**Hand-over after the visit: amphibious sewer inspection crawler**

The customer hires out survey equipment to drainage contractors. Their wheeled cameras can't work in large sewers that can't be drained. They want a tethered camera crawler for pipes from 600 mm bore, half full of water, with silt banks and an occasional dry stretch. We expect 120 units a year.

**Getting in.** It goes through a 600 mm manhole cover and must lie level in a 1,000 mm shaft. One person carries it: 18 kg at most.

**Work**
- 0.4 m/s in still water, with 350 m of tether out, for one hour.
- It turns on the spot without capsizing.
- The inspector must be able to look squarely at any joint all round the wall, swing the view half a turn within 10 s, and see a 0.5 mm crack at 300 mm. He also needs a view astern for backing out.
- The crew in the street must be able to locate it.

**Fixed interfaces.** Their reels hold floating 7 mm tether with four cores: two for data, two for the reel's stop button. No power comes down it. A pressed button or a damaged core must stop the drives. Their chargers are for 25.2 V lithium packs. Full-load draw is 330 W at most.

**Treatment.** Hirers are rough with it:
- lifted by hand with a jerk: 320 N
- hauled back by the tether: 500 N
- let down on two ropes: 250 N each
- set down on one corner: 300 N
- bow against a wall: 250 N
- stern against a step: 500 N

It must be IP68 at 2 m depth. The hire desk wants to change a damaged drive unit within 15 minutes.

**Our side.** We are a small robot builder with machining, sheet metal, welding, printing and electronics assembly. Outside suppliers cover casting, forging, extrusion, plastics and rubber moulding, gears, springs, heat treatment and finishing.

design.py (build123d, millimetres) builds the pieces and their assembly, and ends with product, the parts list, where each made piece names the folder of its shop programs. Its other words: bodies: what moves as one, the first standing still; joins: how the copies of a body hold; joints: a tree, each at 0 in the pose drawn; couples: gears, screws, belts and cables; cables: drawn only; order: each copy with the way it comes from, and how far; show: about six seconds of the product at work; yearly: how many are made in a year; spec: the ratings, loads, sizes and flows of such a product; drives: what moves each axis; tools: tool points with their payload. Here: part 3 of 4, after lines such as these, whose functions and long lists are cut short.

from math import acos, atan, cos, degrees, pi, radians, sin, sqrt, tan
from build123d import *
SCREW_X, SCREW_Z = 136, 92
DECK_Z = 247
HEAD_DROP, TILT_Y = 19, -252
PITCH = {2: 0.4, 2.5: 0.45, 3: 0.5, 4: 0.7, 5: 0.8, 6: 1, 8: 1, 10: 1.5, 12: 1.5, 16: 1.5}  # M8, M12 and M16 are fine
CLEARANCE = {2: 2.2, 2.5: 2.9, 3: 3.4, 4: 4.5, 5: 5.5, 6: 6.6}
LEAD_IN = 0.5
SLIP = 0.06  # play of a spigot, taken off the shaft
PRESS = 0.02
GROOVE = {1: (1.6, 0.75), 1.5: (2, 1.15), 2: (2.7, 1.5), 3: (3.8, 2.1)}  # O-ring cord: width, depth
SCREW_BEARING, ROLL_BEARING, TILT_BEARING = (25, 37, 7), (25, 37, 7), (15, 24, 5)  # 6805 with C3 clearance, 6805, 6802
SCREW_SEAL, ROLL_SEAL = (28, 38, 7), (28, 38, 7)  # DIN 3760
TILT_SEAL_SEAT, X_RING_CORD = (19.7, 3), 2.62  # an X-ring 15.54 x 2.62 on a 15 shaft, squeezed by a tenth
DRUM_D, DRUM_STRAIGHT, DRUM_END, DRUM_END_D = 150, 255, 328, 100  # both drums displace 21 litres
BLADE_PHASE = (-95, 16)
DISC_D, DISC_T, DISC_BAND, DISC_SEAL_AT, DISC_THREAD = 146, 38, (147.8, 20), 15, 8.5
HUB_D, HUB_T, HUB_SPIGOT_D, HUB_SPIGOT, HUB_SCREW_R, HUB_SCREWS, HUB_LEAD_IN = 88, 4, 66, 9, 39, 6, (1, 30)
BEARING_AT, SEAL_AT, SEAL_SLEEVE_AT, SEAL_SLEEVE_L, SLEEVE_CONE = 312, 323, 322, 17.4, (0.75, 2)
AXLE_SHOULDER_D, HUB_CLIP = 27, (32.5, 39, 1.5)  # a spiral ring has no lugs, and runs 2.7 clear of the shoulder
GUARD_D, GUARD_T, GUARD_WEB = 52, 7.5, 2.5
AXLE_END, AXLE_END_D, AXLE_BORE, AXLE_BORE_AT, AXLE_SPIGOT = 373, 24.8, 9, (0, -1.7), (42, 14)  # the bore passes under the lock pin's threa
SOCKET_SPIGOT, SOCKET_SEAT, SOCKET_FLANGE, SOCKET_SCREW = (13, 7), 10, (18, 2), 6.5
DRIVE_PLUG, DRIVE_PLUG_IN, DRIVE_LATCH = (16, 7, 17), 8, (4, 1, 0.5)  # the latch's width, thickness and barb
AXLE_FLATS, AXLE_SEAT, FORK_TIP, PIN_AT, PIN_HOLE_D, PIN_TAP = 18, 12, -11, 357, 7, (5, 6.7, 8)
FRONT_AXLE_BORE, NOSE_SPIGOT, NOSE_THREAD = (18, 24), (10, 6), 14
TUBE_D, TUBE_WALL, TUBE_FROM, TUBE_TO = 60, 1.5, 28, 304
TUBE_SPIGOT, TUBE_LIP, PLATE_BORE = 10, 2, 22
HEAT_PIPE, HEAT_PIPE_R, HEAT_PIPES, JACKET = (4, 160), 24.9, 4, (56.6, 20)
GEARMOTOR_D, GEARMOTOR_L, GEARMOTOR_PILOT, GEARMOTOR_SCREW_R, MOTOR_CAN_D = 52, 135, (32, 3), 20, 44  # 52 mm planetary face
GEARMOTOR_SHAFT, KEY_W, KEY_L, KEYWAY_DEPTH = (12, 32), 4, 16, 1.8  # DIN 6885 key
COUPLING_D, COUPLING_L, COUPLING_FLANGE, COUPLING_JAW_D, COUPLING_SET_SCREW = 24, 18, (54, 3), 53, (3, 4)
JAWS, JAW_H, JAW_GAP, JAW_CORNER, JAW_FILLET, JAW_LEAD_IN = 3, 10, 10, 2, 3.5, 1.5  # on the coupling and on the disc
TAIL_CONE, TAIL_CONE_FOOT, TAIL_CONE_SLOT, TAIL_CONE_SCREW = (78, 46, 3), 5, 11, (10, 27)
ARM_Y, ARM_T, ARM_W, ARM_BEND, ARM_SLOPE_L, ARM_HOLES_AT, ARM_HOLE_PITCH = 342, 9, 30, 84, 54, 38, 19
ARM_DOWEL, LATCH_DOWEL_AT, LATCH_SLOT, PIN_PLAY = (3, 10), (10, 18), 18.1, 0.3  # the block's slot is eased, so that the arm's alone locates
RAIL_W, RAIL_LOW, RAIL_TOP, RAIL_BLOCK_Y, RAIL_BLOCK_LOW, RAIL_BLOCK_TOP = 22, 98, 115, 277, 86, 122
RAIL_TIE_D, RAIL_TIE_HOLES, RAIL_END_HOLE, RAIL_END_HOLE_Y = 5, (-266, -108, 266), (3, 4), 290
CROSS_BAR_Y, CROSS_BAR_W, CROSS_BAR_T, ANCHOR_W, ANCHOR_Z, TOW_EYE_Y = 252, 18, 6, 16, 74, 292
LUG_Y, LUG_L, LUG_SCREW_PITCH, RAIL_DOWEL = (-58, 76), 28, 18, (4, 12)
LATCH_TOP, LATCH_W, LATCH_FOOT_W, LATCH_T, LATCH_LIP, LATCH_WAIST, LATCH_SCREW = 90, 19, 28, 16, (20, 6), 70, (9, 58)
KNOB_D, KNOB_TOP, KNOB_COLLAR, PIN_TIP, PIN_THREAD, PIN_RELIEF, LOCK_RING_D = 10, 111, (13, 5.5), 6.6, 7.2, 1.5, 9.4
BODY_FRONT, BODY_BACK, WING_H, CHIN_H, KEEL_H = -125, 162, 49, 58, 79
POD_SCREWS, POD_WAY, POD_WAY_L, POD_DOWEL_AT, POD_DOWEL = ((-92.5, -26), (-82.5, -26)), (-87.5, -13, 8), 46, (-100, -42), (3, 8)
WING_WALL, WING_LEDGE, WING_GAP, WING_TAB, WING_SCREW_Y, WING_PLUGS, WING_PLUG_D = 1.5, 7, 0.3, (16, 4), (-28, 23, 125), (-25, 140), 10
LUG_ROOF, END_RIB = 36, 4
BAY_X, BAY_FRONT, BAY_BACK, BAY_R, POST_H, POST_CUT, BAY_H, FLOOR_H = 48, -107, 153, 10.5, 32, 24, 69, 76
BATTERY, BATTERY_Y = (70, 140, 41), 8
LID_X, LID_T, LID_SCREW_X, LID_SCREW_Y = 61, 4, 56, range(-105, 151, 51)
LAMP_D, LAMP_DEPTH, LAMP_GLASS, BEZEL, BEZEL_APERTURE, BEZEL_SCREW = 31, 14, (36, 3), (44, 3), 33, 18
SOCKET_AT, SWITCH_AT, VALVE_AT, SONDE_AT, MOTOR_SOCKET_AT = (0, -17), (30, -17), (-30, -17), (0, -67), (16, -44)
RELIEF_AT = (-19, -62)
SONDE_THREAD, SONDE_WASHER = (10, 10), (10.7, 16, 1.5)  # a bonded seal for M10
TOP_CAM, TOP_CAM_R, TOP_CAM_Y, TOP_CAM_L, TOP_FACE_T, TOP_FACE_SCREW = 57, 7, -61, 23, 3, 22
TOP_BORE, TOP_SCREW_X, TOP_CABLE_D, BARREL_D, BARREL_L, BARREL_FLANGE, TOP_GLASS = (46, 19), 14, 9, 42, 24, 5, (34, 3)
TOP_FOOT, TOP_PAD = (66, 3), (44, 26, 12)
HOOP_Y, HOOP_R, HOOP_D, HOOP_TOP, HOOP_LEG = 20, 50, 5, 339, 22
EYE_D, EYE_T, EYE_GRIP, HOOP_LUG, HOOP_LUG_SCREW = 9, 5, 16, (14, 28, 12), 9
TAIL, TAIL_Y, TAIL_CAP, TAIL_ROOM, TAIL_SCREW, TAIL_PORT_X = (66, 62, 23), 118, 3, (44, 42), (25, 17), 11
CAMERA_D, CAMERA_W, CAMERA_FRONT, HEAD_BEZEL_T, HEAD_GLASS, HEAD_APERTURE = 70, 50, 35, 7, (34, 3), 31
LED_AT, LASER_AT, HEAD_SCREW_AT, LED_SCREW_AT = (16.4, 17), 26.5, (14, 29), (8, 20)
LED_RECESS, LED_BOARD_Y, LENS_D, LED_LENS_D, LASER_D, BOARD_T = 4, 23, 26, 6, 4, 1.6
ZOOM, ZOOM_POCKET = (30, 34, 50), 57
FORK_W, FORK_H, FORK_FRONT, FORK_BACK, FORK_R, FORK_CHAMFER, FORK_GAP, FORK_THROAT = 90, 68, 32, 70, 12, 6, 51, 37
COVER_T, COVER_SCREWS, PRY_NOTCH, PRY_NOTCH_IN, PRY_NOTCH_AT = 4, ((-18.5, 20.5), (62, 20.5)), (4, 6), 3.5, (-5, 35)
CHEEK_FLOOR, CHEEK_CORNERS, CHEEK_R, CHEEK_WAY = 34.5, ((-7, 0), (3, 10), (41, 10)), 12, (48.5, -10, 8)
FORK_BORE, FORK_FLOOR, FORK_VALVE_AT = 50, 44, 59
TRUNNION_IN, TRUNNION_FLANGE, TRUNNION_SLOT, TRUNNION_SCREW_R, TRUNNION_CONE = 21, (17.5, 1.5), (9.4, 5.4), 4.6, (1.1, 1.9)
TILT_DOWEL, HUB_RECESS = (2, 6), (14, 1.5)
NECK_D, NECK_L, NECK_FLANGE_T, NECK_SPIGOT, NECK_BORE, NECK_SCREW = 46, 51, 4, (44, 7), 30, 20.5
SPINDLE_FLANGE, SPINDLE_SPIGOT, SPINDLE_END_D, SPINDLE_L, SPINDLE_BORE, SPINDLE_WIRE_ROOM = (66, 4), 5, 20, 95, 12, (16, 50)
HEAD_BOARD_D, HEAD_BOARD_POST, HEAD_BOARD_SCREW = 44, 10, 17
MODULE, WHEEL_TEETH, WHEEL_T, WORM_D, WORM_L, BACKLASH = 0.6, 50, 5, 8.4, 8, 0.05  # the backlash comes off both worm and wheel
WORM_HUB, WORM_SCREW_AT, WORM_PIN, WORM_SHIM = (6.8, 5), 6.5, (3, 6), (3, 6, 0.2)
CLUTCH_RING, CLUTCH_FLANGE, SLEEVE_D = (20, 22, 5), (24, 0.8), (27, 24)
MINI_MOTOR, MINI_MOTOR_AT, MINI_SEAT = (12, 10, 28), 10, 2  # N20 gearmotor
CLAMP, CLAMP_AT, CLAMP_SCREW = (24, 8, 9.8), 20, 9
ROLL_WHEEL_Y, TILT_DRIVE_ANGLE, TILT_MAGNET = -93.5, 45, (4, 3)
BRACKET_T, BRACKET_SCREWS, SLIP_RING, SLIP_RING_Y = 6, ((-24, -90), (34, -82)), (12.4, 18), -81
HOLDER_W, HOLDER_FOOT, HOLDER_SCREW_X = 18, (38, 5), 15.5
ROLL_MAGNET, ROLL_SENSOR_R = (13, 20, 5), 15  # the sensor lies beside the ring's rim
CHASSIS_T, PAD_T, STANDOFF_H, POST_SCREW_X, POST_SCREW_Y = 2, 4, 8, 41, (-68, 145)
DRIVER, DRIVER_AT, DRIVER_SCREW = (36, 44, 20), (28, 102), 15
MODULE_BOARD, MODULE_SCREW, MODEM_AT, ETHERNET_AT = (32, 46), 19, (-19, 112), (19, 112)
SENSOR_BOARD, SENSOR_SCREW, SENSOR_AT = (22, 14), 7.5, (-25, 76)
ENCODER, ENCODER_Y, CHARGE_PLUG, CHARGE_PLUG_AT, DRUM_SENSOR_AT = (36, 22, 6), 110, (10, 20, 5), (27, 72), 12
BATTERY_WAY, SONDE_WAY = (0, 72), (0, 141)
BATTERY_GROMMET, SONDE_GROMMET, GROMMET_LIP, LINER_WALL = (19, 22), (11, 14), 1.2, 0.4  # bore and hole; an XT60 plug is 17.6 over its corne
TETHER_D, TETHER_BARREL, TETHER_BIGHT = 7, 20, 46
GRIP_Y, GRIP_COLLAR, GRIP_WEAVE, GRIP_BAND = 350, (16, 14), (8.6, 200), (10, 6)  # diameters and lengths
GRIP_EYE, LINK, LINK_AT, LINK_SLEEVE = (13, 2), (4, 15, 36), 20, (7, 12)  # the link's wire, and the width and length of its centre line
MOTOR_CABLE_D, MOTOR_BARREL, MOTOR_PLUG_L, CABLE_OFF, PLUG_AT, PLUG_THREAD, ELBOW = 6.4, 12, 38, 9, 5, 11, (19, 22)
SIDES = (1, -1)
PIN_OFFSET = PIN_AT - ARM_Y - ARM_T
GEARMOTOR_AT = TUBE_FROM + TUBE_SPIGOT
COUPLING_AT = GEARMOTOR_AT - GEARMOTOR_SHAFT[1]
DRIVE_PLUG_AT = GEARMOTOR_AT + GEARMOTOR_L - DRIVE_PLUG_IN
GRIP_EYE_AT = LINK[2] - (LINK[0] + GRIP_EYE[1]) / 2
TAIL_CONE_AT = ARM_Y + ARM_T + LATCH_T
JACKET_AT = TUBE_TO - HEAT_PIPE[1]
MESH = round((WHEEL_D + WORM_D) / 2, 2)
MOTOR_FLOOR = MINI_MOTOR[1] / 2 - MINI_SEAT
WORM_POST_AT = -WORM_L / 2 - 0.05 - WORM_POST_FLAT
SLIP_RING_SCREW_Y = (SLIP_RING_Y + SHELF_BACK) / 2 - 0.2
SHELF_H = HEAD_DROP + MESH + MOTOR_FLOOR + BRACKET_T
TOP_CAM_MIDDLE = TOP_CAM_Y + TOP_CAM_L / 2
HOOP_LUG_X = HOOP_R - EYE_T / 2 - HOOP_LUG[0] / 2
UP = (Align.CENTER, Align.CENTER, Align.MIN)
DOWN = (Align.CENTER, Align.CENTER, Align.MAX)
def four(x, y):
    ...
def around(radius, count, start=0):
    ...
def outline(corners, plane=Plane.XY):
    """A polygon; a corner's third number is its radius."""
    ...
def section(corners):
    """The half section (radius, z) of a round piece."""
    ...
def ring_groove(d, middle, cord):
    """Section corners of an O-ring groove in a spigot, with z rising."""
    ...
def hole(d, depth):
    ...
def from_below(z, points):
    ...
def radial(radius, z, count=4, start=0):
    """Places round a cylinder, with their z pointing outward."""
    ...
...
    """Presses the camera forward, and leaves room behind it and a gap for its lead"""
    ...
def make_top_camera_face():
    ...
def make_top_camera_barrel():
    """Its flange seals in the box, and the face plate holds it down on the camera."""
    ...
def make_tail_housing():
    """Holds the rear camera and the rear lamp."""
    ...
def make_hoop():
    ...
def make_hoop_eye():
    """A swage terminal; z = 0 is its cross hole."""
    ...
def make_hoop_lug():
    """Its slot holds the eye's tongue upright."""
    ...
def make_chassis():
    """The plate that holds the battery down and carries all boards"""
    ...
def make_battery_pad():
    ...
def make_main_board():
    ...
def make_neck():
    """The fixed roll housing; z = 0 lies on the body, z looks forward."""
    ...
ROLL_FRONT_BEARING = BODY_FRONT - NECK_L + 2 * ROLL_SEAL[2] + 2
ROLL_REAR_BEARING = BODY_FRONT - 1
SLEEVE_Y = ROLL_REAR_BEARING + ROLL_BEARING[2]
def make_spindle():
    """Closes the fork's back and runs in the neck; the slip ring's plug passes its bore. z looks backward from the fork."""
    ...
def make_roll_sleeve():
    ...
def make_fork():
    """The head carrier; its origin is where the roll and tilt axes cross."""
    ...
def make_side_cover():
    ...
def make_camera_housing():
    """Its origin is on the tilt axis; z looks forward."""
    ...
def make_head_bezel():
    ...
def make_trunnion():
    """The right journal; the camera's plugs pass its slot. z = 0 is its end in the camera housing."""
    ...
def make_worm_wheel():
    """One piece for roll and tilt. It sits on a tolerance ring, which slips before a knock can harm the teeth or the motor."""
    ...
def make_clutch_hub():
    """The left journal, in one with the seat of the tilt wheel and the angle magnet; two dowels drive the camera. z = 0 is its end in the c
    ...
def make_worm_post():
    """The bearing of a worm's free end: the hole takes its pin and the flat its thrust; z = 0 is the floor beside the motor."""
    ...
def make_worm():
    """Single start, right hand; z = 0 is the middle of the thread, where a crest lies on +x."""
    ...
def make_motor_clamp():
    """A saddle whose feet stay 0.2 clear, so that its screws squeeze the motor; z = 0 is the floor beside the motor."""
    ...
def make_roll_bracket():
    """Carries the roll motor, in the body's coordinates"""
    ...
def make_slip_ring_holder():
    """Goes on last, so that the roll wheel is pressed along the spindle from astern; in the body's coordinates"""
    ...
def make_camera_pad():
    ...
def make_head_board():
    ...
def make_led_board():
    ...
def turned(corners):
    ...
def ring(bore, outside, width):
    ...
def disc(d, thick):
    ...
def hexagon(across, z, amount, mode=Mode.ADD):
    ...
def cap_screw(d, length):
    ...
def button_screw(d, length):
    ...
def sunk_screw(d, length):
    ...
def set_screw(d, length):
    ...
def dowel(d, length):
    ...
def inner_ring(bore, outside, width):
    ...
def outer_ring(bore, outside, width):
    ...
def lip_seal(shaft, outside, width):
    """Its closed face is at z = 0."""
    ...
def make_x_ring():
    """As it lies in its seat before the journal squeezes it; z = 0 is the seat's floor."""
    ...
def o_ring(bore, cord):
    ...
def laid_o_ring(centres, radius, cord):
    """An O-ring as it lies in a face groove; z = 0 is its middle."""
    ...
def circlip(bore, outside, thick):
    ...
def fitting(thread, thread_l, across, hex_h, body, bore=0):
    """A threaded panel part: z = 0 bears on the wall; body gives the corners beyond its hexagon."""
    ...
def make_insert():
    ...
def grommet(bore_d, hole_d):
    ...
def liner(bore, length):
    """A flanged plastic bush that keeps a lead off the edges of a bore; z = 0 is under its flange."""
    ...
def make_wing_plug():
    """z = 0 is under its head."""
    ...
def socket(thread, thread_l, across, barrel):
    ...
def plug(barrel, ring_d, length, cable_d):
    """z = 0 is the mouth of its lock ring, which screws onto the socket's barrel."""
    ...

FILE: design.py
def make_axle_socket():
    """Goes in without turning; its flange, at z = 0, is screwed on with the key toward the lock pin, which points the plug up the arm."""
    (side, thick), r, length, barrel = SOCKET_FLANGE, (SOCKET_SPIGOT[0] - SLIP) / 2, SOCKET_SPIGOT[1], MOTOR_BARREL / 2
    with BuildPart() as part:
        with BuildSketch():
            RectangleRounded(side, side, side / 2 - SOCKET_SCREW)
            with Locations(four(SOCKET_SCREW, SOCKET_SCREW)):
                Circle(CLEARANCE[2.5] / 2, mode=Mode.SUBTRACT)
        extrude(amount=thick)
        revolve(section([(0, -length), (r - LEAD_IN, -length), (r, LEAD_IN - length), *ring_groove(2 * r, -length / 2, 1.5), (r, 0), (barrel, 0),
                         (barrel, PLUG_AT + PLUG_THREAD), (0, PLUG_AT + PLUG_THREAD)]), Axis.Z)
    return part.part


def make_drive_plug():
    """z = 0 is its mating face; its latch springs into the gearmotor's socket."""
    (width, thick, length), (latch_w, latch_t, barb) = DRIVE_PLUG, DRIVE_LATCH
    side, under, over, catch = thick / 2, thick / 2 + latch_t, thick / 2 + 2 * latch_t, DRIVE_PLUG_IN - 1
    with BuildPart() as part:
        Box(width, thick, length, align=UP)
        extrude(outline([(side, 0), (over, 0), (over, catch - 2), (over + barb, catch), (over, catch), (over, length), (under, length), (under, latch_t), (side, latch_t)],
                        Plane.YZ), amount=latch_w / 2, both=True)
    return part.part


def make_axle_plug():
    """A right-angle plug; z = 0 is the mouth of its lock ring, and its cable leaves along y."""
    r, (height, reach) = MOTOR_BARREL / 2, ELBOW
    with BuildPart() as part:
        revolve(section([(r, 0), (r + 2, 0), (r + 2, PLUG_THREAD + 1), (r + 1, PLUG_THREAD + 1), (r + 1, height + r - 1), (r - 1, height + r + 1), (0, height + r + 1),
                         (0, PLUG_THREAD), (r, PLUG_THREAD)]), Axis.Z)
        with Locations(Pos(0, reach, height) * Rot(-90, 0, 0)):
            Cone(r - 0.5, MOTOR_CABLE_D / 2 + 1.2, reach, align=DOWN)
            hole(MOTOR_CABLE_D, 10)
    return part.part

def make_tether_grip():
    """A woven sleeve that passes the tether's pull to its eye."""
    bore, collar, weave, band, half, rope = (d / 2 for d in (TETHER_D, GRIP_COLLAR[0], GRIP_WEAVE[0], GRIP_BAND[0], *GRIP_EYE))
    start, end = GRIP_COLLAR[1], GRIP_COLLAR[1] + GRIP_WEAVE[1]
    bend = CROSS_BAR_Y + CROSS_BAR_W / 2 + LINK_AT + GRIP_EYE_AT + half - GRIP_Y
    with BuildPart() as part:
        with BuildLine(Plane.XZ):
            Line((half, 1), (half, bend))
            ThreePointArc((half, bend), (0, bend - half), (-half, bend))
            Line((-half, bend), (-half, 1))
        with BuildSketch(Plane.XY.offset(1)):
            with Locations((half, 0)):
                Circle(rope)
        sweep()
        revolve(section([(bore, 0), (collar, 0), (collar, start / 2), (weave, start), (weave, end), (band, end), (band, end + GRIP_BAND[1]), (bore, end + GRIP_BAND[1])]), Axis.Z)
    return part.part


def make_quick_link():
    """With its screw sleeve shut; z = 0 is the middle of its wire at the front end."""
    (wire, width, length), (across, sleeve) = LINK, LINK_SLEEVE
    with BuildSketch(Plane.YZ) as oval:
        with Locations((0, length / 2)):
            SlotOverall(length, width, rotation=90)
    path = oval.sketch.face().outer_wire()
    with BuildPart() as part:
        with BuildSketch(Plane(path @ 0, z_dir=path % 0)):
            Circle(wire / 2)
        sweep(path=path)
        with BuildSketch(Plane((0, -width / 2, length / 2))):
            RegularPolygon(across / 2, 6, major_radius=False)
        extrude(amount=sleeve / 2, both=True)
    return part.part


def make_cable_clip():
    """A push-mount tie; z = 0 is the rail's side, and the cable runs along y."""
    root, crest = RAIL_TIE_D / 2 - 0.8, RAIL_TIE_D / 2 + 0.04
    barbs = [corner for z in (-8, -6, -4) for corner in ((root, z), (crest, z + 1), (crest, z + 2 - LEAD_IN), (root, z + 2 - LEAD_IN))]
    with BuildPart() as part:
        revolve(section([(0, -8), *barbs, (root, 0), (5, 0), (5, 1), (2, 1.5), (2, CABLE_OFF), (0, CABLE_OFF)]), Axis.Z)
        with Locations(Pos(0, 0, CABLE_OFF) * Rot(90, 0, 0)):
            Cylinder(MOTOR_CABLE_D / 2 + 1.1, 4.5)
            Cylinder(MOTOR_CABLE_D / 2, 4.5, mode=Mode.SUBTRACT)
    return part.part


def make_power_switch():
    return fitting(12, 20, 16, 3, [(7, 3), (7, 5), (5, 5), (5, 7)])


def make_fill_valve():
    return fitting(8, 7, 11, 3, [(4, 3.5), (3.5, 4)])


def make_relief_valve():
    return fitting(10, 9, 13, 4, [(5.5, 4), (5.5, 11), (4.5, 12)])


def make_sonde():
    return fitting(*SONDE_THREAD, 14, 5, [(9, 5), (9, 66), (6, 70)])


def make_rear_camera():
    return fitting(12, 22, 15, 3, [(7, 3), (7, 6), (5, 6), (5, 5)])


def make_rear_lamp():
    return fitting(12, 16, 15, 3, [(6.5, 3), (6.5, 4.5), (3, 6.5)])


def make_tow_eye():
    with BuildPart() as part:
        revolve(section([(0, -10), (3, -10), (3, 0), (7, 0), (7, 3), (4, 7), (0, 7)]), Axis.Z)
        with Locations(Pos(0, 0, 15) * Rot(90, 0, 0)):
            Torus(9.5, 2.5)
    return part.part


def make_gearmotor():
    """z = 0 is its mounting face; the shaft points to -z."""
    r, pilot, deep = GEARMOTOR_D / 2, (GEARMOTOR_PILOT[0] - 0.04) / 2, GEARMOTOR_PILOT[1]
    bore, can, keyway = GEARMOTOR_SHAFT[0] / 2 + 0.1, MOTOR_CAN_D / 2, DRIVE_PLUG[1] / 2 + 2 * DRIVE_LATCH[1] + 0.05
    with BuildPart() as part:
        revolve(section([(bore, -deep), (pilot, -deep), (pilot, 0), (r, 0), (r, 65), (can, 65), (can, GEARMOTOR_L - 2), (can - 2, GEARMOTOR_L), (0, GEARMOTOR_L),
                         (0, 15.2), (15.2, 15.2), (15.2, 10.8), (bore, 10.8)]), Axis.Z)
        with Locations(from_below(0, around(GEARMOTOR_SCREW_R, 4, 45))):
            hole(5, 10)
        with Locations((0, 0, GEARMOTOR_L - DRIVE_PLUG_IN)):  # the socket, with a keyway and a catch for the plug's latch
            Box(DRIVE_PLUG[0] + 0.1, DRIVE_PLUG[1] + 0.1, DRIVE_PLUG_IN, align=UP, mode=Mode.SUBTRACT)
            for reach, high in ((keyway, DRIVE_PLUG_IN), (keyway + DRIVE_LATCH[2], DRIVE_PLUG_IN - 1)):
                Box(DRIVE_LATCH[0] + 0.2, reach, high, align=(Align.CENTER, Align.MIN, Align.MIN), mode=Mode.SUBTRACT)
    return part.part


KEY_AT = GEARMOTOR_SHAFT[1] - COUPLING_L + KEY_L / 2
KEY_FLOOR = GEARMOTOR_SHAFT[0] / 2 - 2.5


def make_gearmotor_shaft():
    r, length = GEARMOTOR_SHAFT[0] / 2 - 0.015, GEARMOTOR_SHAFT[1]
    with BuildPart() as part:
        revolve(section([(0, -length), (r - LEAD_IN, -length), (r, LEAD_IN - length), (r, 11), (15, 11), (15, 15), (0, 15)]), Axis.Z)
        with Locations((KEY_FLOOR, 0, -KEY_AT)):
            Box(KEY_W, KEY_W, KEY_L, align=(Align.MIN, Align.CENTER, Align.CENTER), mode=Mode.SUBTRACT)
    return part.part


def make_key():
    with BuildPart() as part:
        with BuildSketch(Plane.YZ):
            SlotOverall(KEY_L, KEY_W, rotation=90)
        extrude(amount=KEY_W)
    return part.part


def make_mini_motor():
    """z = 0 is its front face; the shaft points to +z."""
    width, thick, length = MINI_MOTOR
    with BuildPart() as part:
        Box(width, thick, 9, align=DOWN)
        with BuildSketch():
            Circle(width / 2)
            Rectangle(width, thick, mode=Mode.INTERSECT)
        extrude(amount=-length)
        Cylinder(2, 0.7, align=UP)
        with Locations((0, 0, 0.7)):
            hole(3.1, 6)
    return part.part


def make_mini_shaft():
    with BuildPart() as part:
        with Locations((0, 0, 10)):
            Cylinder(1.49, 15.2, align=DOWN)
        with Locations((-1, 0, 2)):
            Box(1, 3, 8, align=(Align.MAX, Align.CENTER, Align.MIN), mode=Mode.SUBTRACT)
    return part.part


def make_slip_ring():
    return turned([(2.1, 0), (SLIP_RING[0] / 2, 0), (SLIP_RING[0] / 2, SLIP_RING[1]), (0, SLIP_RING[1]), (0, 14.1), (2.1, 14.1)])


def make_slip_ring_rotor():
    r = SPINDLE_BORE / 2 - 0.03
    return turned([(0, -14), (r, -14), (r, -0.3), (2, -0.3), (2, 14), (0, 14)])


def block(width, length, height, radius, holes=(), d=3, depth=6):
    with BuildPart() as part:
        with BuildSketch():
            RectangleRounded(width, length, radius)
        extrude(amount=height)
        for spot in holes:
            with Locations((*spot, height)):
                hole(d, depth)
    return part.part


def module(size, holes, shield):
    """A bought circuit module: a board with its parts under a shield."""
    with BuildPart() as part:
        with BuildSketch():
            RectangleRounded(*size, 1)
            with Locations(holes):
                Circle(1.6, mode=Mode.SUBTRACT)
        extrude(amount=BOARD_T)
        Box(*shield, align=UP)
    return part.part


def make_zoom_block():
    """z = 0 is the front of its case."""
    with BuildPart() as part:
        with BuildSketch():
            RectangleRounded(*ZOOM[:2], 6.5)
        extrude(amount=-ZOOM[2])
        revolve(section([(0, 0), (LENS_D / 2, 0), (LENS_D / 2, 5), (11, 5), (9, 3.5), (7, 3.5), (6.5, 2.5), (0, 3.5)]), Axis.Z)
    return part.part


def make_board_camera():
    """A round camera module that fills the top camera's box; z = 0 is the box's floor, and a foam pad presses it forward."""
    r, back, high = TOP_BORE[0] / 2 - 0.2, 0.75 * TOP_PAD[2], TOP_BORE[1] - BARREL_FLANGE
    return turned([(0, back), (r, back), (r, high), (16, high), (16, 38), (9, 38), (7, 40), (5, 40), (4.5, 39), (0, 39.5)])


def make_lamp_led():
    return turned([(0, 0), (10, 0), (10, BOARD_T), (2.8, BOARD_T), (2.8, 3), (1.5, 4.8), (0, 4.8)])


def make_reflector():
    high, r = LAMP_DEPTH - LAMP_GLASS[1] - BOARD_T, LAMP_D / 2 - 0.1
    return turned([(3.5, 0), (5, 0), (11.5, 4), (r, high - 1.5), (r, high), (r - 1, high), (10.5, 4.4)])


def hex_standoff(length):
    with BuildPart() as part:
        hexagon(4.5, 0, length)
        Cylinder(1.25, 3.2, align=DOWN)
        with Locations((0, 0, length)):
            hole(2.5, 6)
    return part.part


# ======== Where things stand
BODY = Pos(0, 0, DECK_Z)
HEAD = Pos(0, TILT_Y, DECK_Z - HEAD_DROP)
CAMERA = HEAD * Rot(90, 0, 0)
FORK_REAR = HEAD * Pos(0, FORK_BACK) * Rot(-90, 0, 0)
NECK = BODY * NECK_AT
LID_TOP = BODY * Pos(0, 0, LID_T)
TOP_CAMERA = LID_TOP * Pos(0, TOP_CAM_Y, TOP_CAM / 2) * Rot(90, 0, 0)
CHASSIS = BODY * Pos(0, 0, -POST_H)
LAMPS = [BODY * place for _, place in LAMP_AT]
SIDE_AT = [HEAD * cheek for cheek in CHEEKS]
CLIPS = [arm * Pos(-s * RAIL_W / 2, RAIL_TIE_HOLES[-1], (RAIL_LOW + RAIL_TOP) / 2) * Rot(0, -s * 90, 0) for s, arm in zip(SIDES, ARM_AT)]
ENDS = [arm * Rot(0, 0, turn) for arm in ARM_AT for turn in (0, 180)]  # left front, left rear, right front, right rear
ARMS = [end * Pos(0, -ARM_Y) for end in ENDS]
LATCHES = [arm * Pos(0, -ARM_T) for arm in ARMS]
AXLES = [end * Rot(90, 0, 0) for end in ENDS]
DRUMS = [Pos(s * SCREW_X, 0, SCREW_Z) * Rot(0, phase, 0) * Rot(turn, 0, 0) for s, phase in zip(SIDES, BLADE_PHASE) for turn in (90, 270)]
FRONT, REAR = slice(0, None, 2), slice(1, None, 2)
MESHES = [BODY * ROLL_MESH, HEAD * TILT_MESH]
WORMS = [mesh * Location(Plane((0, -MESH, 0), x_dir=(0, 1, 0), z_dir=(-1, 0, 0))) for mesh in MESHES]
MOTOR_SEATS = [BODY * ROLL_SEAT, HEAD * TILT_SEAT]
HOOP_EYES = [LID_TOP * Pos(s * HOOP_R, HOOP_Y, HOOP_LUG[2] / 2) * Rot(0, 0, turn) for s, turn in zip(SIDES, (0, 180))]
HEAD_BOARD = FORK_REAR * Pos(0, 0, FORK_FLOOR - FORK_BACK + HEAD_BOARD_POST)
LED_BOARD = CAMERA * Pos(0, 0, CAMERA_FRONT - LED_RECESS)
ANCHOR = Pos(0, CROSS_BAR_Y + CROSS_BAR_W / 2, SCREW_Z + ANCHOR_Z) * Rot(-90, 0, 0)
DRUM_SENSORS = [axle * Pos(0, DRUM_SENSOR_AT, TUBE_TO - TUBE_LIP) * Rot(0, 180, 0) for axle in AXLES[REAR]]
ENCODER_Z = LID_T + TAIL[2] - TAIL_CAP - ENCODER[2]


def out(places, z, points=((0, 0),)):
    """Each place moved z along its own axis, at each of the points."""
    return [place * Pos(x, y, z) for place in (places if isinstance(places, list) else [places]) for x, y in points]


def each(piece, places):
    return [place * piece for place in places]


def along_roll(y):
    """On the roll axis, z looking backward."""
    return BODY * Pos(0, y, -HEAD_DROP) * Rot(-90, 0, 0)


if __name__ == "__main__":
    turned_over = Rot(180, 0, 0)
    hub_screws = around(HUB_SCREW_R, HUB_SCREWS)
    tube_ends = (TUBE_FROM + TUBE_SPIGOT / 2, TUBE_TO - TUBE_SPIGOT / 2)
    roll_bearings = [along_roll(y) for y in (ROLL_FRONT_BEARING, ROLL_REAR_BEARING)]
    tilt_bearings = out(SIDE_AT, CHEEK_FLOOR - TILT_BEARING[2])
    flange_top = CHEEK_FLOOR + TRUNNION_FLANGE[1]
    face = CAMERA_FRONT + HEAD_BEZEL_T
    lasers = [(0, s * LASER_AT) for s in SIDES]
    head_posts = [(s * HEAD_BOARD_SCREW, 0) for s in SIDES]
    tail_ports = [LID_TOP * Pos(s * TAIL_PORT_X, TAIL_Y + TAIL[1] / 2, (TAIL[2] - TAIL_CAP) / 2) * Rot(-90, 0, 0) for s in SIDES]
    motor_sockets = [BODY * on_back(s * MOTOR_SOCKET_AT[0], MOTOR_SOCKET_AT[1]) for s in SIDES]
    module_holes = [(0, s * MODULE_SCREW) for s in SIDES]
    pod_joints = [BODY * Pos(0, POD_WAY[0]) * Rot(0, 0, turn) * Pos(0, -POD_WAY[0]) * on_side(1, 0, 0) for turn in (0, 180)]
    roll_seals = along_roll(BODY_FRONT - NECK_L + ROLL_SEAL[2])
    assembly = Compound(children=[
        BODY * make_body(),  # Body-1
        BODY * make_left_lamp_pod(),  # Left lamp pod-1
        BODY * make_right_lamp_pod(),  # Right lamp pod-1
        *each(laid_o_ring(*pod_seal(1)), out(pod_joints, GROOVE[1.5][1] / 2)),  # Pod seal
        *each(dowel(*POD_DOWEL), out([BODY * on_side(s, *POD_DOWEL_AT) for s in SIDES], -POD_DOWEL[1] / 2)),  # Pod dowel
        *each(button_screw(4, 20), out([BODY * on_side(s, *place) * turned_over for s in SIDES for place in POD_SCREWS], LID_X - BAY_X)),  # Pod screw
        BODY * make_left_wing(),  # Left wing-1
        BODY * make_right_wing(),  # Right wing-1
        *each(make_wing_plug(), out([BODY * on_side(s, y, -LUG_ROOF) * turned_over for s in SIDES for y in WING_PLUGS], -WING_GAP)),  # Wing plug
        *each(cap_screw(4, 10), [BODY * place for place in from_below(-WING_LEDGE - WING_TAB[1], WING_SCREWS)]),  # Wing screw
        BODY * make_lid(),  # Lid-1
        BODY * Pos(0, 0, GROOVE[2][1] / 2) * laid_o_ring(*LID_SEAL),  # Lid seal-1
        *each(sunk_screw(4, 10), out(LID_TOP, 0, LID_SCREWS)),  # Lid screw
        BODY * Pos(0, TOP_CAM_MIDDLE) * turned_over * liner(TOP_CABLE_D, LID_T + (TOP_CAM - TOP_BORE[0]) / 2),  # Lid bush-1
        *each(make_lamp_led(), out(LAMPS, -LAMP_DEPTH)),  # Lamp LED
        *each(make_reflector(), out(LAMPS, BOARD_T - LAMP_DEPTH)),  # Reflector
        *each(o_ring(32, 1.5), out(LAMPS, -LAMP_GLASS[1] - GROOVE[1.5][1] / 2)),  # Lamp seal
        *each(disc(*LAMP_GLASS), out(LAMPS, -LAMP_GLASS[1])),  # Lamp glass
        *each(make_lamp_bezel(), LAMPS),  # Lamp bezel
        *each(button_screw(2.5, 8), out(LAMPS, BEZEL[1], four(BEZEL_SCREW, BEZEL_SCREW))),  # Lamp screw
        BODY * on_back(*SOCKET_AT) * socket(16, 12, 22, TETHER_BARREL),  # Tether socket-1
        BODY * on_back(*SOCKET_AT) * Pos(0, 0, PLUG_AT) * plug(TETHER_BARREL, 25, 58, TETHER_D),  # Tether plug-1
        ANCHOR * Pos(0, 0, GRIP_Y - ANCHOR.position.Y) * make_tether_grip(),  # Tether grip-1
        ANCHOR * Pos(0, 0, LINK_AT) * make_quick_link(),  # Quick link-1
        *each(socket(12, 8, 15, MOTOR_BARREL), motor_sockets),  # Motor socket
        *each(plug(MOTOR_BARREL, 16, MOTOR_PLUG_L, MOTOR_CABLE_D), out(motor_sockets, PLUG_AT)),  # Motor plug
        BODY * on_back(*SWITCH_AT) * make_power_switch(),  # Power switch-1
        BODY * on_back(*SONDE_AT) * ring(*SONDE_WASHER),  # Sonde washer-1
        BODY * on_back(*SONDE_AT) * Pos(0, 0, SONDE_WASHER[2]) * make_sonde(),  # Sonde-1
        *each(make_fill_valve(), [BODY * on_back(*VALVE_AT), HEAD * Pos(0, FORK_VALVE_AT, -FORK_H / 2) * turned_over]),  # Fill valve
        *each(make_axle_socket(), out(AXLES[REAR], AXLE_END)),  # Axle socket
        *each(o_ring(10.5, 1.5), out(AXLES[REAR], AXLE_END - SOCKET_SPIGOT[1] / 2)),  # Socket seal
        *each(cap_screw(2.5, 6), out(AXLES[REAR], AXLE_END + SOCKET_FLANGE[1], four(SOCKET_SCREW, SOCKET_SCREW))),  # Socket screw
        *each(make_axle_plug(), out(AXLES[REAR], AXLE_END + PLUG_AT)),  # Axle plug
        BODY * on_back(*RELIEF_AT) * make_relief_valve(),  # Relief valve-1
        *each(make_tow_eye(), [*(arm * Pos(0, TOW_EYE_Y, RAIL_BLOCK_TOP) * Rot(0, 0, 90) for arm in ARM_AT), ANCHOR]),  # Tow eye

        TOP_CAMERA * make_top_camera_box(),  # Top camera box-1
        TOP_CAMERA * Pos(0, 0, -TOP_BORE[1]) * make_top_camera_pad(),  # Top camera pad-1
        TOP_CAMERA * Pos(0, 0, -TOP_BORE[1]) * make_board_camera(),  # Top camera-1
        TOP_CAMERA * make_top_camera_barrel(),  # Top camera barrel-1
        TOP_CAMERA * Pos(0, 0, -BARREL_FLANGE / 2) * o_ring(43.5, 1.5),  # Barrel seal-1
        TOP_CAMERA * Pos(0, 0, TOP_FACE_T + BARREL_L - 2 - TOP_GLASS[1]) * disc(*TOP_GLASS),  # Window-1
        TOP_CAMERA * make_top_camera_face(),  # Top camera face-1
        *each(sunk_screw(3, 8), out(TOP_CAMERA, TOP_FACE_T, four(TOP_FACE_SCREW, TOP_FACE_SCREW))),  # Face screw
        LID_TOP * Pos(0, 0, -GROOVE[1.5][1] / 2) * laid_o_ring(*TOP_SEAL),  # Top camera seal-1
        LID_TOP * Pos(0, TAIL_Y) * make_tail_housing(),  # Tail housing-1
        LID_TOP * Pos(0, 0, -GROOVE[1.5][1] / 2) * laid_o_ring(*TAIL_SEAL),  # Tail seal-1
        BODY * Pos(0, ENCODER_Y, ENCODER_Z) * block(*ENCODER, 2),  # Video encoder-1
        tail_ports[0] * make_rear_camera(),  # Rear camera-1
        tail_ports[1] * make_rear_lamp(),  # Rear lamp-1
        *each(cap_screw(3, 8), [BODY * place for place in from_below(0, TOP_SCREWS + TAIL_SCREWS)]),  # Fitting screw
        *each(make_hoop_lug(), [eye * Pos(HOOP_LUG_X - HOOP_R, 0, -HOOP_LUG[2] / 2) for eye in HOOP_EYES]),  # Hoop lug
        *each(cap_screw(4, 12), out(LID_TOP, HOOP_LUG[2] - 5.5, HOOP_LUG_SCREWS)),  # Lug screw
        *each(make_hoop_eye(), HOOP_EYES),  # Hoop eye
        Pos(0, HOOP_Y, HOOP_TOP - HOOP_R) * make_hoop(),  # Hoop-1
        *each(button_screw(4, 12), [eye * Rot(0, 90, 0) * Pos(0, 0, EYE_T / 2) for eye in HOOP_EYES]),  # Hoop screw

        BODY * Pos(0, BATTERY_Y, -FLOOR_H) * block(*BATTERY, BAY_R),  # Battery-1
        CHASSIS * Pos(0, BATTERY_Y, -PAD_T) * make_battery_pad(),  # Battery pad-1
        CHASSIS * make_chassis(),  # Chassis-1
        *each(button_screw(4, 8), out(CHASSIS, CHASSIS_T, POST_SCREWS)),  # Chassis screw
        CHASSIS * Pos(*BATTERY_WAY) * grommet(*BATTERY_GROMMET),  # Battery grommet-1
        CHASSIS * Pos(*SONDE_WAY) * grommet(*SONDE_GROMMET),  # Grommet-1
        CHASSIS * Pos(*CHARGE_PLUG_AT, CHASSIS_T) * block(*CHARGE_PLUG, 1),  # Charge plug-1
        *each(ring(3, 4.2, STANDOFF_H), out(CHASSIS, 0, STANDOFFS)),  # Standoff
        *each(block(*DRIVER, 2, [(0, s * DRIVER_SCREW) for s in SIDES]), out(CHASSIS, -DRIVER[2], [(s * DRIVER_AT[0], DRIVER_AT[1]) for s in SIDES])),  # Motor driver
        *each(button_screw(3, 6), out(CHASSIS, CHASSIS_T, DRIVER_SCREWS)),  # Driver screw
        CHASSIS * Pos(0, 0, STANDOFF_H) * make_main_board(),  # Main board-1
        CHASSIS * Pos(*MODEM_AT, STANDOFF_H) * module(MODULE_BOARD, module_holes, (28, 28, 10)),  # Modem-1
        CHASSIS * Pos(*ETHERNET_AT, STANDOFF_H) * module(MODULE_BOARD, module_holes, (28, 28, 8)),  # Ethernet switch-1
        CHASSIS * Pos(*SENSOR_AT, STANDOFF_H) * module(SENSOR_BOARD, [(s * SENSOR_SCREW, 0) for s in SIDES], (8, 10, 4)),  # Inertial unit-1
        *each(button_screw(3, 6), out(CHASSIS, STANDOFF_H + BOARD_T, STANDOFFS)),  # Board screw

        NECK * make_neck(),  # Neck-1
        NECK * Pos(0, 0, -3) * o_ring(41.5, 1.5),  # Neck seal-1
        *each(cap_screw(3, 10), out(NECK, NECK_FLANGE_T, four(NECK_SCREW, NECK_SCREW))),  # Neck screw
        *each(outer_ring(*ROLL_BEARING), roll_bearings),  # Roll bearing outer
        *each(inner_ring(*ROLL_BEARING), roll_bearings),  # Roll bearing inner
        *each(lip_seal(*ROLL_SEAL), [roll_seals, roll_seals * turned_over]),  # Roll seal
        FORK_REAR * make_spindle(),  # Spindle-1
        FORK_REAR * Pos(0, 0, -SPINDLE_SPIGOT / 2) * o_ring(47.5, 1.5),  # Spindle seal-1
        *each(cap_screw(3, 10), out(FORK_REAR, SPINDLE_FLANGE[1], four(NECK_SCREW, NECK_SCREW))),  # Spindle screw
        along_roll(SLEEVE_Y) * make_roll_sleeve(),  # Roll sleeve-1
        *each(make_worm_wheel(), MESHES),  # Worm wheel
        *each(ring(CLUTCH_RING[0] - 2 * PRESS, CLUTCH_RING[1] + 2 * PRESS, CLUTCH_RING[2]), out(MESHES, -WHEEL_T / 2)),  # Clutch ring
        along_roll(ROLL_WHEEL_Y + WHEEL_T / 2) * circlip(19, 24, 1.2),  # Spindle circlip-1
        FORK_REAR * Pos(0, 0, SPINDLE_L) * ring(*ROLL_MAGNET),  # Roll magnet-1
        BODY * Pos(0, SLIP_RING_Y, -HEAD_DROP - ROLL_SENSOR_R) * Rot(90, 0, 0) * block(10, 8, 2.5, 1),  # Angle sensor-1
        along_roll(SLIP_RING_Y) * make_slip_ring(),  # Slip ring-1
        along_roll(SLIP_RING_Y) * make_slip_ring_rotor(),  # Slip ring rotor-1
        BODY * Pos(0, SLIP_RING_SCREW_Y, SLIP_RING[0] / 2 + 3 - HEAD_DROP) * set_screw(2, 3),  # Slip ring screw-1
        BODY * make_slip_ring_holder(),  # Slip ring holder-1
        *each(cap_screw(2.5, 10), out(BODY, BRACKET_T + HOLDER_FOOT[1] - SHELF_H, HOLDER_SCREWS)),  # Holder screw
        BODY * make_roll_bracket(),  # Roll bracket-1
        *each(cap_screw(4, 8), out(BODY, BRACKET_T - 3 - SHELF_H, BRACKET_SCREWS)),  # Bracket screw
        *each(make_mini_motor(), [place * Pos(MINI_MOTOR_AT, 0, MOTOR_FLOOR) * Rot(0, -90, 0) * Rot(0, 0, 90) for place in MOTOR_SEATS]),  # Head motor
        *each(make_mini_shaft(), out(WORMS, -MINI_MOTOR_AT)),  # Head motor shaft
        *each(make_worm(), WORMS),  # Worm
        *each(set_screw(2, 3), [worm * radial(4, -WORM_SCREW_AT, 1, 180)[0] for worm in WORMS]),  # Worm set screw
        *each(dowel(*WORM_PIN), out(WORMS, (WORM_L - WORM_PIN[1]) / 2)),  # Worm pin
        *each(ring(*WORM_SHIM), out(WORMS, -WORM_L / 2 - WORM_HUB[1] - WORM_SHIM[2])),  # Worm shim
        *each(make_worm_post(), out(MOTOR_SEATS, 0, [(WORM_POST_AT, 0)])),  # Worm post
        *each(make_motor_clamp(), out(MOTOR_SEATS, 0, [(CLAMP_AT, 0)])),  # Motor clamp
        *each(cap_screw(2, 10), out(MOTOR_SEATS, CLAMP[2] - 2.8, [(CLAMP_AT, s * CLAMP_SCREW) for s in SIDES])),  # Clamp screw

        HEAD * make_fork(),  # Fork-1
        *each(make_side_cover(), out(SIDE_AT, FORK_W / 2)),  # Side cover
        *each(laid_o_ring(*COVER_SEAL), out(SIDE_AT, FORK_W / 2 - GROOVE[1.5][1] / 2)),  # Cover seal
        *each(sunk_screw(2.5, 8), out(SIDE_AT, FORK_W / 2 + COVER_T, COVER_HOLES)),  # Cover screw

        *each(hex_standoff(HEAD_BOARD_POST), out(HEAD_BOARD, -HEAD_BOARD_POST, head_posts)),  # Head standoff
        HEAD_BOARD * make_head_board(),  # Head board-1
        *each(button_screw(2.5, 6), out(HEAD_BOARD, BOARD_T, head_posts)),  # Head board screw
        *each(make_x_ring(), out(tilt_bearings, -TILT_SEAL_SEAT[1])),  # Tilt seal
        *each(outer_ring(*TILT_BEARING), tilt_bearings),  # Tilt bearing outer
        *each(inner_ring(*TILT_BEARING), tilt_bearings),  # Tilt bearing inner
        SIDE_AT[1] * Pos(0, 0, TRUNNION_IN) * make_trunnion(),  # Trunnion-1
        *each(o_ring(13, 1), out(SIDE_AT, TRUNNION_IN + 0.45)),  # Trunnion seal
        SIDE_AT[0] * Pos(0, 0, TRUNNION_IN) * make_clutch_hub(),  # Clutch hub-1
        *each(dowel(*TILT_DOWEL), out(SIDE_AT[0], TRUNNION_IN - TILT_DOWEL[1] / 2, TILT_DOWELS)),  # Tilt dowel
        *each(cap_screw(2, 22), out(SIDE_AT[0], CHEEK_FLOOR + MOTOR_FLOOR + WHEEL_T / 2 - HUB_RECESS[1], TRUNNION_SCREWS)),  # Wheel screw
        *each(cap_screw(2, 20), out(SIDE_AT[1], flange_top, TRUNNION_SCREWS)),  # Trunnion screw
        MESHES[1] * disc(*TILT_MAGNET),  # Tilt magnet-1
        SIDE_AT[0] * Pos(0, 0, FORK_W / 2) * turned_over * block(10, 8, 2.5, 1),  # Angle sensor-2
        CAMERA * make_camera_housing(),  # Camera housing-1
        CAMERA * Pos(0, 0, CAMERA_FRONT - ZOOM_POCKET) * make_camera_pad(),  # Camera pad-1
        LED_BOARD * make_zoom_block(),  # Zoom block-1
        LED_BOARD * make_led_board(),  # LED board-1
        *each(cap_screw(2, 5), out(LED_BOARD, BOARD_T, LED_SCREWS)),  # LED board screw
        CAMERA * Pos(0, 0, CAMERA_FRONT - GROOVE[1][1] / 2) * laid_o_ring(*BEZEL_SEAL),  # Bezel seal-1
        CAMERA * Pos(0, 0, CAMERA_FRONT) * make_head_bezel(),  # Head bezel-1
        CAMERA * Pos(0, 0, face - 2 - HEAD_GLASS[1]) * disc(*HEAD_GLASS),  # Window-2
        *each(disc(LED_LENS_D - SLIP, HEAD_BEZEL_T), out(CAMERA, CAMERA_FRONT, four(*LED_AT))),  # LED lens
        *each(disc(LASER_D - SLIP, 8), out(CAMERA, face - 9, lasers)),  # Laser
        *each(cap_screw(2, 12), out(CAMERA, face, four(*HEAD_SCREW_AT))),  # Bezel screw

        *each(make_rail(), ARM_AT),  # Rail
        *each(dowel(*RAIL_DOWEL), out(ARM_AT, RAIL_TOP - RAIL_DOWEL[1] / 2, RAIL_DOWELS)),  # Rail dowel
        *each(cap_screw(5, 20), [arm * place for arm in ARM_AT for place in from_below(RAIL_LOW + 6, RAIL_SCREWS)]),  # Rail screw
        *each(make_cable_clip(), CLIPS),  # Cable clip
        Pos(0, CROSS_BAR_Y, SCREW_Z) * make_cross_bar(),  # Cross bar-1
        *each(cap_screw(5, 16), out(ARM_AT, RAIL_TOP + CROSS_BAR_T, [(0, CROSS_BAR_Y)])),  # Cross bar screw
        *each(make_arm(), ARMS),  # Arm
        *each(dowel(*ARM_DOWEL), out([arm * place for arm in ARMS for place in ARM_DOWELS], -ARM_DOWEL[1] / 2)),  # Arm dowel
        *each(cap_screw(4, 12), [arm * place * Pos(0, 0, -5) for arm in ARMS for place in ARM_SCREWS]),  # Arm screw
        *each(make_latch_block(), LATCHES),  # Latch block
        *each(dowel(*ARM_DOWEL), out([latch * place for latch in LATCHES for place in LATCH_DOWELS], -ARM_DOWEL[1] / 2)),  # Latch dowel
        *each(cap_screw(4, 16), [latch * Pos(0, -9) * place for latch in LATCHES for place in LATCH_SCREWS]),  # Latch screw
        *each(make_lock_pin(), out(LATCHES, LATCH_TOP, [(0, -PIN_OFFSET)])),  # Lock pin
        *each(o_ring(7, 1), out(LATCHES, LATCH_TOP - GROOVE[1][1] / 2, [(0, -PIN_OFFSET)])),  # Lock ring
        *each(make_nose_cone(), out(AXLES[FRONT], ARM_Y + ARM_T)),  # Nose cone
        *each(ring(6.1, 12, 1), out(AXLES[FRONT], AXLE_END + NOSE_SPIGOT[1])),  # Nose washer
        *each(cap_screw(6, 12), out(AXLES[FRONT], AXLE_END + NOSE_SPIGOT[1] + 1)),  # Nose screw
        *each(make_tail_cone(), out(AXLES[REAR], TAIL_CONE_AT)),  # Tail cone
        *each(cap_screw(4, 12), out(AXLES[REAR], TAIL_CONE_AT + TAIL_CONE_FOOT, TAIL_CONE_SCREWS)),  # Tail cone screw
        *each(make_front_axle(), out(AXLES[FRONT], BEARING_AT)),  # Front axle
        *each(make_rear_axle(), out(AXLES[REAR], BEARING_AT)),  # Rear axle
        *each(circlip(23.9, 29, 1.2), out(AXLES[REAR], BEARING_AT + SCREW_BEARING[2])),  # Axle circlip
        *each(make_seal_sleeve(), out(AXLES, SEAL_SLEEVE_AT)),  # Seal sleeve
        *each(make_seal_guard(), out(AXLES, ARM_Y - GUARD_T)),  # Seal guard
        *each(inner_ring(*SCREW_BEARING), out(AXLES, BEARING_AT)),  # Screw bearing inner
        *each(make_carrier_tube(), out(AXLES[REAR], TUBE_FROM)),  # Carrier tube
        *each(button_screw(4, 8), [axle * place for axle in AXLES[REAR] for z in tube_ends for place in radial(TUBE_D / 2, z)]),  # Tube screw
        *each(make_motor_plate(), out(AXLES[REAR], TUBE_FROM)),  # Motor plate
        *each(make_gearmotor(), out(AXLES[REAR], GEARMOTOR_AT)),  # Gearmotor
        *each(make_drive_plug(), out(AXLES[REAR], DRIVE_PLUG_AT)),  # Drive plug
        *each(make_motor_jacket(), out(AXLES[REAR], JACKET_AT)),  # Motor jacket
        *each(disc(*HEAT_PIPE), out(AXLES[REAR], JACKET_AT, HEAT_PIPE_AT)),  # Heat pipe
        *each(block(10, 8, 2.5, 1), DRUM_SENSORS),  # Drum sensor
        *each(cap_screw(5, 20), [axle * place for axle in AXLES[REAR] for place in from_below(TUBE_FROM - TUBE_LIP, around(GEARMOTOR_SCREW_R, 4, 45))]),  # Gearmotor screw

        *each(make_left_drum_half(), DRUMS[:2]),  # Left drum half
        *each(make_right_drum_half(), DRUMS[2:]),  # Right drum half
        *each(make_drive_disc(), DRUMS[REAR]),  # Drive disc
        *each(o_ring(141, 3), out(DRUMS, DISC_SEAL_AT)),  # Drum seal
        *each(button_screw(4, 10), [drum * place for drum in DRUMS for place in DRUM_SCREWS]),  # Drum screw
        *each(make_coupling(), out(DRUMS[REAR], COUPLING_AT)),  # Coupling
        *each(make_coupling_spider(), out(DRUMS[REAR], COUPLING_AT)),  # Coupling spider
        *each(set_screw(*COUPLING_SET_SCREW), [drum * radial(KEY_FLOOR + KEY_W + COUPLING_SET_SCREW[1], COUPLING_AT + JAW_H / 2, 1)[0] for drum in DRUMS[REAR]]),  # Coupling set screw
        *each(make_gearmotor_shaft(), out(DRUMS[REAR], GEARMOTOR_AT)),  # Gearmotor shaft
        *each(make_key(), out(DRUMS[REAR], GEARMOTOR_AT - KEY_AT, [(KEY_FLOOR, 0)])),  # Key
        *each(make_insert(), out(DRUMS, DRUM_END, hub_screws)),  # Insert
        *each(make_hub(), out(DRUMS, DRUM_END)),  # Hub
        *each(o_ring(61, 3), out(DRUMS, DRUM_END - HUB_SPIGOT / 2)),  # Hub seal
        *each(button_screw(4, 10), out(DRUMS, DRUM_END + HUB_T, hub_screws)),  # Hub screw
        *each(outer_ring(*SCREW_BEARING), out(DRUMS, BEARING_AT)),  # Screw bearing outer
        *each(ring(*HUB_CLIP), out(DRUMS, BEARING_AT - HUB_CLIP[2])),  # Hub circlip
        *each(lip_seal(*SCREW_SEAL), [drum * Pos(0, 0, SEAL_AT + k * SCREW_SEAL[2]) for drum in DRUMS for k in (0, 1)]),  # Screw seal
    ])


RED, BLACK, SILVER = "#d8305a anodised aluminium", "#15171c anodised aluminium", "aluminium"
ALU, STAINLESS = "aluminium 6061-T6", "stainless steel 316"


def made(name, material, finish, **words):
    return {name: {"folder": name.lower().replace(" ", "_"), "material": material, "finish": finish, **words}}


def bought(name, what, finish="stainless steel", **words):
    return {name: {"bought": what, "finish": finish, **words}}


def rubber(name, what, grade="NBR"):
    return bought(name, what, "black rubber", material=f"rubber {grade}")


def male(d, length, pitch=None):
    return [{"male": True, "d": d, "pitch": pitch or PITCH[d], "from": [0, 0, 0], "to": [0, 0, -length]}]


def female(d, spots, top, bottom):
    return [{"male": False, "d": d, "pitch": PITCH[d], "from": [x, y, top], "to": [x, y, bottom]} for x, y in spots]


def lock_ring(barrel, is_male=False, start=0):
    return [{"male": is_male, "d": barrel, "pitch": 1, "from": [0, 0, start], "to": [0, 0, start + PLUG_THREAD]}]


def connector(name, pins, thread, thread_l, barrel, grams):
    """A socket that its own O-ring seals, and the plug that screws onto it."""
    return [bought(f"{name} socket", f"keyed underwater socket M{thread} with O-ring, {pins}", grams=grams[0], threads=male(thread, thread_l) + lock_ring(barrel, True, PLUG_AT)),
            bought(f"{name} plug", f"keyed underwater plug with lock ring and strain relief, {pins}", "black plastic", grams=grams[1], threads=lock_ring(barrel))]


def copies(name, first=1, last=None):
    return [f"{name}-{k}" for k in range(first, (last or first) + 1)]


def share(name, k, count):
    """The k-th set (from 0) of so many copies."""
    return copies(name, k * count + 1, (k + 1) * count)


def spot(place, x=0, y=0, z=0):
    return [round(v, 3) for v in (place * Pos(x, y, z)).position]


def way(place, x=0, y=0, z=1):
    return [round(v, 5) for v in (place * Pos(x, y, z)).position - place.position]


def put(names, direction=None, travel=30):
    step = {"put": [names] if isinstance(names, str) else names}
    return {**step, "from": direction, "travel": travel} if direction else step


def from_bay(name, run):
    """Down into the empty bay, then forward along the roll axis."""
    return {"put": [name], "path": [[0, run, 0], [0, 0, 50]]}


def group(name, *steps):
    return {"group": name, "steps": list(steps)}


ABOVE, BELOW, AHEAD, ASTERN = [0, 0, 1], [0, 0, -1], [0, -1, 0], [0, 1, 0]
GEARMOTOR = "brushless gear motor, planetary, 24 V 150 W 4000 rpm, 20:1, 52 mm, with Hall sensors, winding thermistor and a 10-way socket"
HEAD_MOTOR = "N20 gear motor 12 V 1.5 W, 50:1, 250 rpm, with encoder"
CAPSULE = "capsule slip ring 12.4 mm, 12 ways, 2 A"
MOTOR_PINS = "3 pins of 16 A and 7 signal pins"
PIECES = [
    *(made(name, ALU, RED) for name in ("Body", "Left lamp pod", "Right lamp pod", "Lid", "Lamp bezel", "Tail housing", "Neck", "Fork", "Side cover", "Camera housing", "Head bezel")),
    *(made(name, ALU, BLACK) for name in ("Rail", "Arm", "Latch block", "Hub", "Carrier tube", "Top camera barrel", "Spindle", "Front axle", "Rear axle", "Drive disc")),
    *(made(name, ALU, SILVER) for name in ("Top camera box", "Top camera face", "Hoop lug", "Cross bar", "Motor plate", "Motor jacket", "Roll sleeve", "Roll bracket",
                                           "Slip ring holder", "Motor clamp")),
    *(made(name, STAINLESS, "stainless steel") for name in ("Trunnion", "Clutch hub", "Hoop eye")),
    made("Seal sleeve", "stainless steel 420", "stainless steel"),
    made("Hoop", "stainless spring steel 301", "stainless steel"),
    made("Lock pin", STAINLESS, "stainless steel",
         threads=[{"male": True, "d": PIN_TAP[0], "pitch": PITCH[PIN_TAP[0]], "from": [0, 0, PIN_TIP + PIN_THREAD - LATCH_TOP], "to": [0, 0, PIN_TIP - LATCH_TOP]}]),
    *(made(name, "PP-GF30", "#101318 plastic") for name in ("Left drum half", "Right drum half")),
    *(made(name, "PA12", "#101318 paint") for name in ("Nose cone", "Tail cone")),
    *(made(name, "PA12", "#d8305a paint") for name in ("Left wing", "Right wing")),
    *(made(name, "phosphor bronze", "bronze") for name in ("Worm wheel", "Worm post")),
    made("Coupling", "steel C45", "blackened steel"),
    made("Coupling spider", "rubber NBR", "black rubber"),
    made("Worm", "steel C45", "steel"),
    made("Seal guard", "acetal (POM)", "black plastic"),
    made("Chassis", "aluminium 5052-H32", SILVER),
    *(made(name, "foam", "dark grey foam") for name in ("Battery pad", "Camera pad", "Top camera pad")),
    *(made(name, "FR4", "green plastic") for name in ("Main board", "Head board", "LED board")),

    bought("Gearmotor", GEARMOTOR, "dark grey paint", grams=1000, threads=female(5, around(GEARMOTOR_SCREW_R, 4, 45), 0, 10)),
    bought("Gearmotor shaft", GEARMOTOR, "steel", grams=45),
    bought("Head motor", HEAD_MOTOR, "brass", grams=11),
    bought("Head motor shaft", HEAD_MOTOR, "steel", grams=1),
    bought("Slip ring", CAPSULE, "black plastic", grams=6),
    bought("Slip ring rotor", CAPSULE, "black plastic", grams=2),
    bought("Battery", "lithium-ion battery pack 7S2P 18650, 25.2 V 7 Ah, 20 A, with protection board, thermistor and a fused, one-way charging lead", "blue plastic", grams=740),
    bought("Motor driver", "brushless motor driver module 24 V, 8 A, 16 A peak, with current limit and thermistor input", "dark grey paint", grams=55,
           threads=female(3, [(0, s * DRIVER_SCREW) for s in SIDES], DRIVER[2], DRIVER[2] - 6)),
    bought("Modem", "two-wire tether modem module 12 V 2 W", "green plastic", grams=18),
    bought("Ethernet switch", "five-port Ethernet switch module 12 V 1 W", "green plastic", grams=15),
    bought("Video encoder", "two-channel AHD to IP video encoder module 12 V 2 W", "green plastic", grams=9),
    bought("Inertial unit", "inertial and gas pressure sensor module 5 V 0.1 W", "blue plastic", grams=3),
    bought("Drum sensor", "humidity alarm sensor module 5 V 0.01 W, open collector, with a keyed 3-way socket", "blue plastic", grams=1),
    bought("Heat pipe", "sintered copper heat pipe 4 x 160, 20 W", "copper", material="copper", grams=7),
    bought("Angle sensor", "magnetic angle sensor module 5 V 0.05 W, reads on or off the axis", "green plastic", grams=1),
    bought("Zoom block", "zoom camera block 10x, 2 megapixel, 1/3 inch, AHD output, 12 V 3 W", "#30343c plastic", grams=80),
    bought("Top camera", "wide-angle IP camera module 12 V 1.5 W", "#5a6080 plastic", grams=35),
    bought("Rear camera", "sealed rear camera M12, AHD output, 12 V 1 W", "black plastic", grams=14, threads=male(12, 22)),
    bought("Rear lamp", "sealed LED lamp M12, 12 V 1 W", "chrome", grams=10, threads=male(12, 16)),
    bought("Lamp LED", "LED 3 V 700 mA 2.1 W on a 20 mm aluminium star", "#fff6d8 plastic", material=ALU, grams=2),
    bought("Reflector", "LED reflector 31 mm", "chrome", material="PC", grams=1),
    bought("Lamp glass", "toughened glass window 36 x 3", "clear", material="glass"),
    bought("Window", "sapphire glass window 34 x 3", "clear", material="glass"),
    bought("LED lens", "collimating LED lens 6 x 7, 30 degrees", "clear", material="PC"),
    bought("Laser", "sealed laser module 4 x 8, 5 V 1 mW, class 2", "brass", grams=1),
    bought("Sonde", "locating sonde 512 Hz, M10, 12 V 0.5 W", "black plastic", grams=45, threads=male(*SONDE_THREAD)),
    bought("Sonde washer", "bonded seal washer M10, 16 x 1.5, stainless with NBR lip", material=STAINLESS),
    bought("Power switch", "sealed latching push switch M12, 36 V 2 A", grams=12, threads=male(12, 20)),
    *connector("Tether", "2 data, 2 stop loop and 2 charging pins, 5 A", 16, 12, TETHER_BARREL, (45, 55)),
    *connector("Motor", MOTOR_PINS, 12, 8, MOTOR_BARREL, (14, 16)),
    bought("Axle socket", f"keyed underwater socket with square flange and 400 mm crimped tails, {MOTOR_PINS}", grams=18, threads=lock_ring(MOTOR_BARREL, True, PLUG_AT)),
    bought("Drive plug", "keyed latching plug for crimp contacts, 10 ways at 3 mm, 13 A", "black plastic", material="PA6", grams=3),
    bought("Axle plug", f"keyed underwater right-angle plug with lock ring, {MOTOR_PINS}", "black plastic", grams=14, threads=lock_ring(MOTOR_BARREL)),
    bought("Charge plug", "XT30 plug and socket, 15 A", "yellow plastic", grams=3),
    bought("Tether grip", f"stainless cable grip for 6 to 8 mm cable, {GRIP_WEAVE[1]} mm weave, 2 kN, with tail band and wire rope eye", grams=30),
    bought("Quick link", "stainless quick link 4 mm with screw sleeve, 2 kN working load", material=STAINLESS),
    bought("Cable clip", "push-mount cable tie with fir-tree foot for a 5 hole", "black plastic", material="PA6"),
    bought("Fill valve", "sealed gas fill valve M8 x 1", grams=5, threads=male(8, 7)),
    bought("Tow eye", "stainless eye bolt M6 x 10", material=STAINLESS, threads=male(6, 10)),
    bought("Relief valve", "sealed pressure relief valve M10, opens at 1 bar", grams=9, threads=male(10, 9)),
    *(rubber(name, f"open grommet, {bore} bore, for a {d} hole in {CHASSIS_T} mm sheet") for name, (bore, d) in (("Battery grommet", BATTERY_GROMMET), ("Grommet", SONDE_GROMMET))),
    rubber("Wing plug", f"blanking plug for a {WING_PLUG_D} hole"),
    bought("Lid bush", f"flanged nylon cable bush for a {TOP_CABLE_D} hole", "white plastic", material="PA6"),
    bought("Nose washer", "bonded seal washer M6, 12 x 1, stainless with NBR lip", material=STAINLESS),
    bought("Key", "parallel key DIN 6885 A 4 x 4 x 16", "steel", material="steel C45"),
    bought("Clutch ring", "tolerance ring 20 x 22 x 5, slips at 1.8 N m", material="stainless spring steel 301", grams=1),
    bought("Worm shim", "shim washer DIN 988 3 x 6 x 0.2", "steel", material="spring steel"),
    bought("Roll magnet", "ring magnet 20 x 13 x 5, N42, diametric", "chrome", grams=7),
    bought("Tilt magnet", "disc magnet 4 x 3, diametric", "chrome", grams=0.3),
    bought("Insert", "INSERT M4x8", material=STAINLESS),
    bought("Standoff", f"STANDOFF M3x{STANDOFF_H}"),
    bought("Head standoff", "hexagon standoff M2.5 x 10, male and female", "brass", material="brass C360",
           threads=male(2.5, 3.2) + female(2.5, [(0, 0)], HEAD_BOARD_POST, HEAD_BOARD_POST - 6)),
    *(bought(f"{name} bearing {part}", f"BEARING {size}") for name, size in (("Screw", 6805), ("Roll", 6805), ("Tilt", 6802)) for part in ("inner", "outer")),
    bought("Hub circlip", "two-turn spiral retaining ring without lugs, for a 37 bore with a groove 39 x 1.6", material="stainless spring steel 301"),
    *(bought(name, f"circlip {size}", material="stainless spring steel 301") for name, size in (("Axle circlip", "DIN 471 25 x 1.2"), ("Spindle circlip", "DIN 471 20 x 1.2"))),
    *(rubber(name, "radial lip seal {} x {} x {}, FKM".format(*size), "FKM") for name, size in (("Screw seal", SCREW_SEAL), ("Roll seal", ROLL_SEAL))),
    rubber("Tilt seal", "rotary X-ring 15.54 x 2.62, FKM", "FKM"),
    *(rubber(name, f"ORING {size}") for name, size in (("Hub seal", "61x3"), ("Drum seal", "141x3"), ("Lamp seal", "32x1.5"), ("Barrel seal", "43.5x1.5"), ("Neck seal", "41.5x1.5"),
                                                       ("Spindle seal", "47.5x1.5"), ("Socket seal", "10.5x1.5"), ("Trunnion seal", "13x1"), ("Lock ring", "7x1"))),
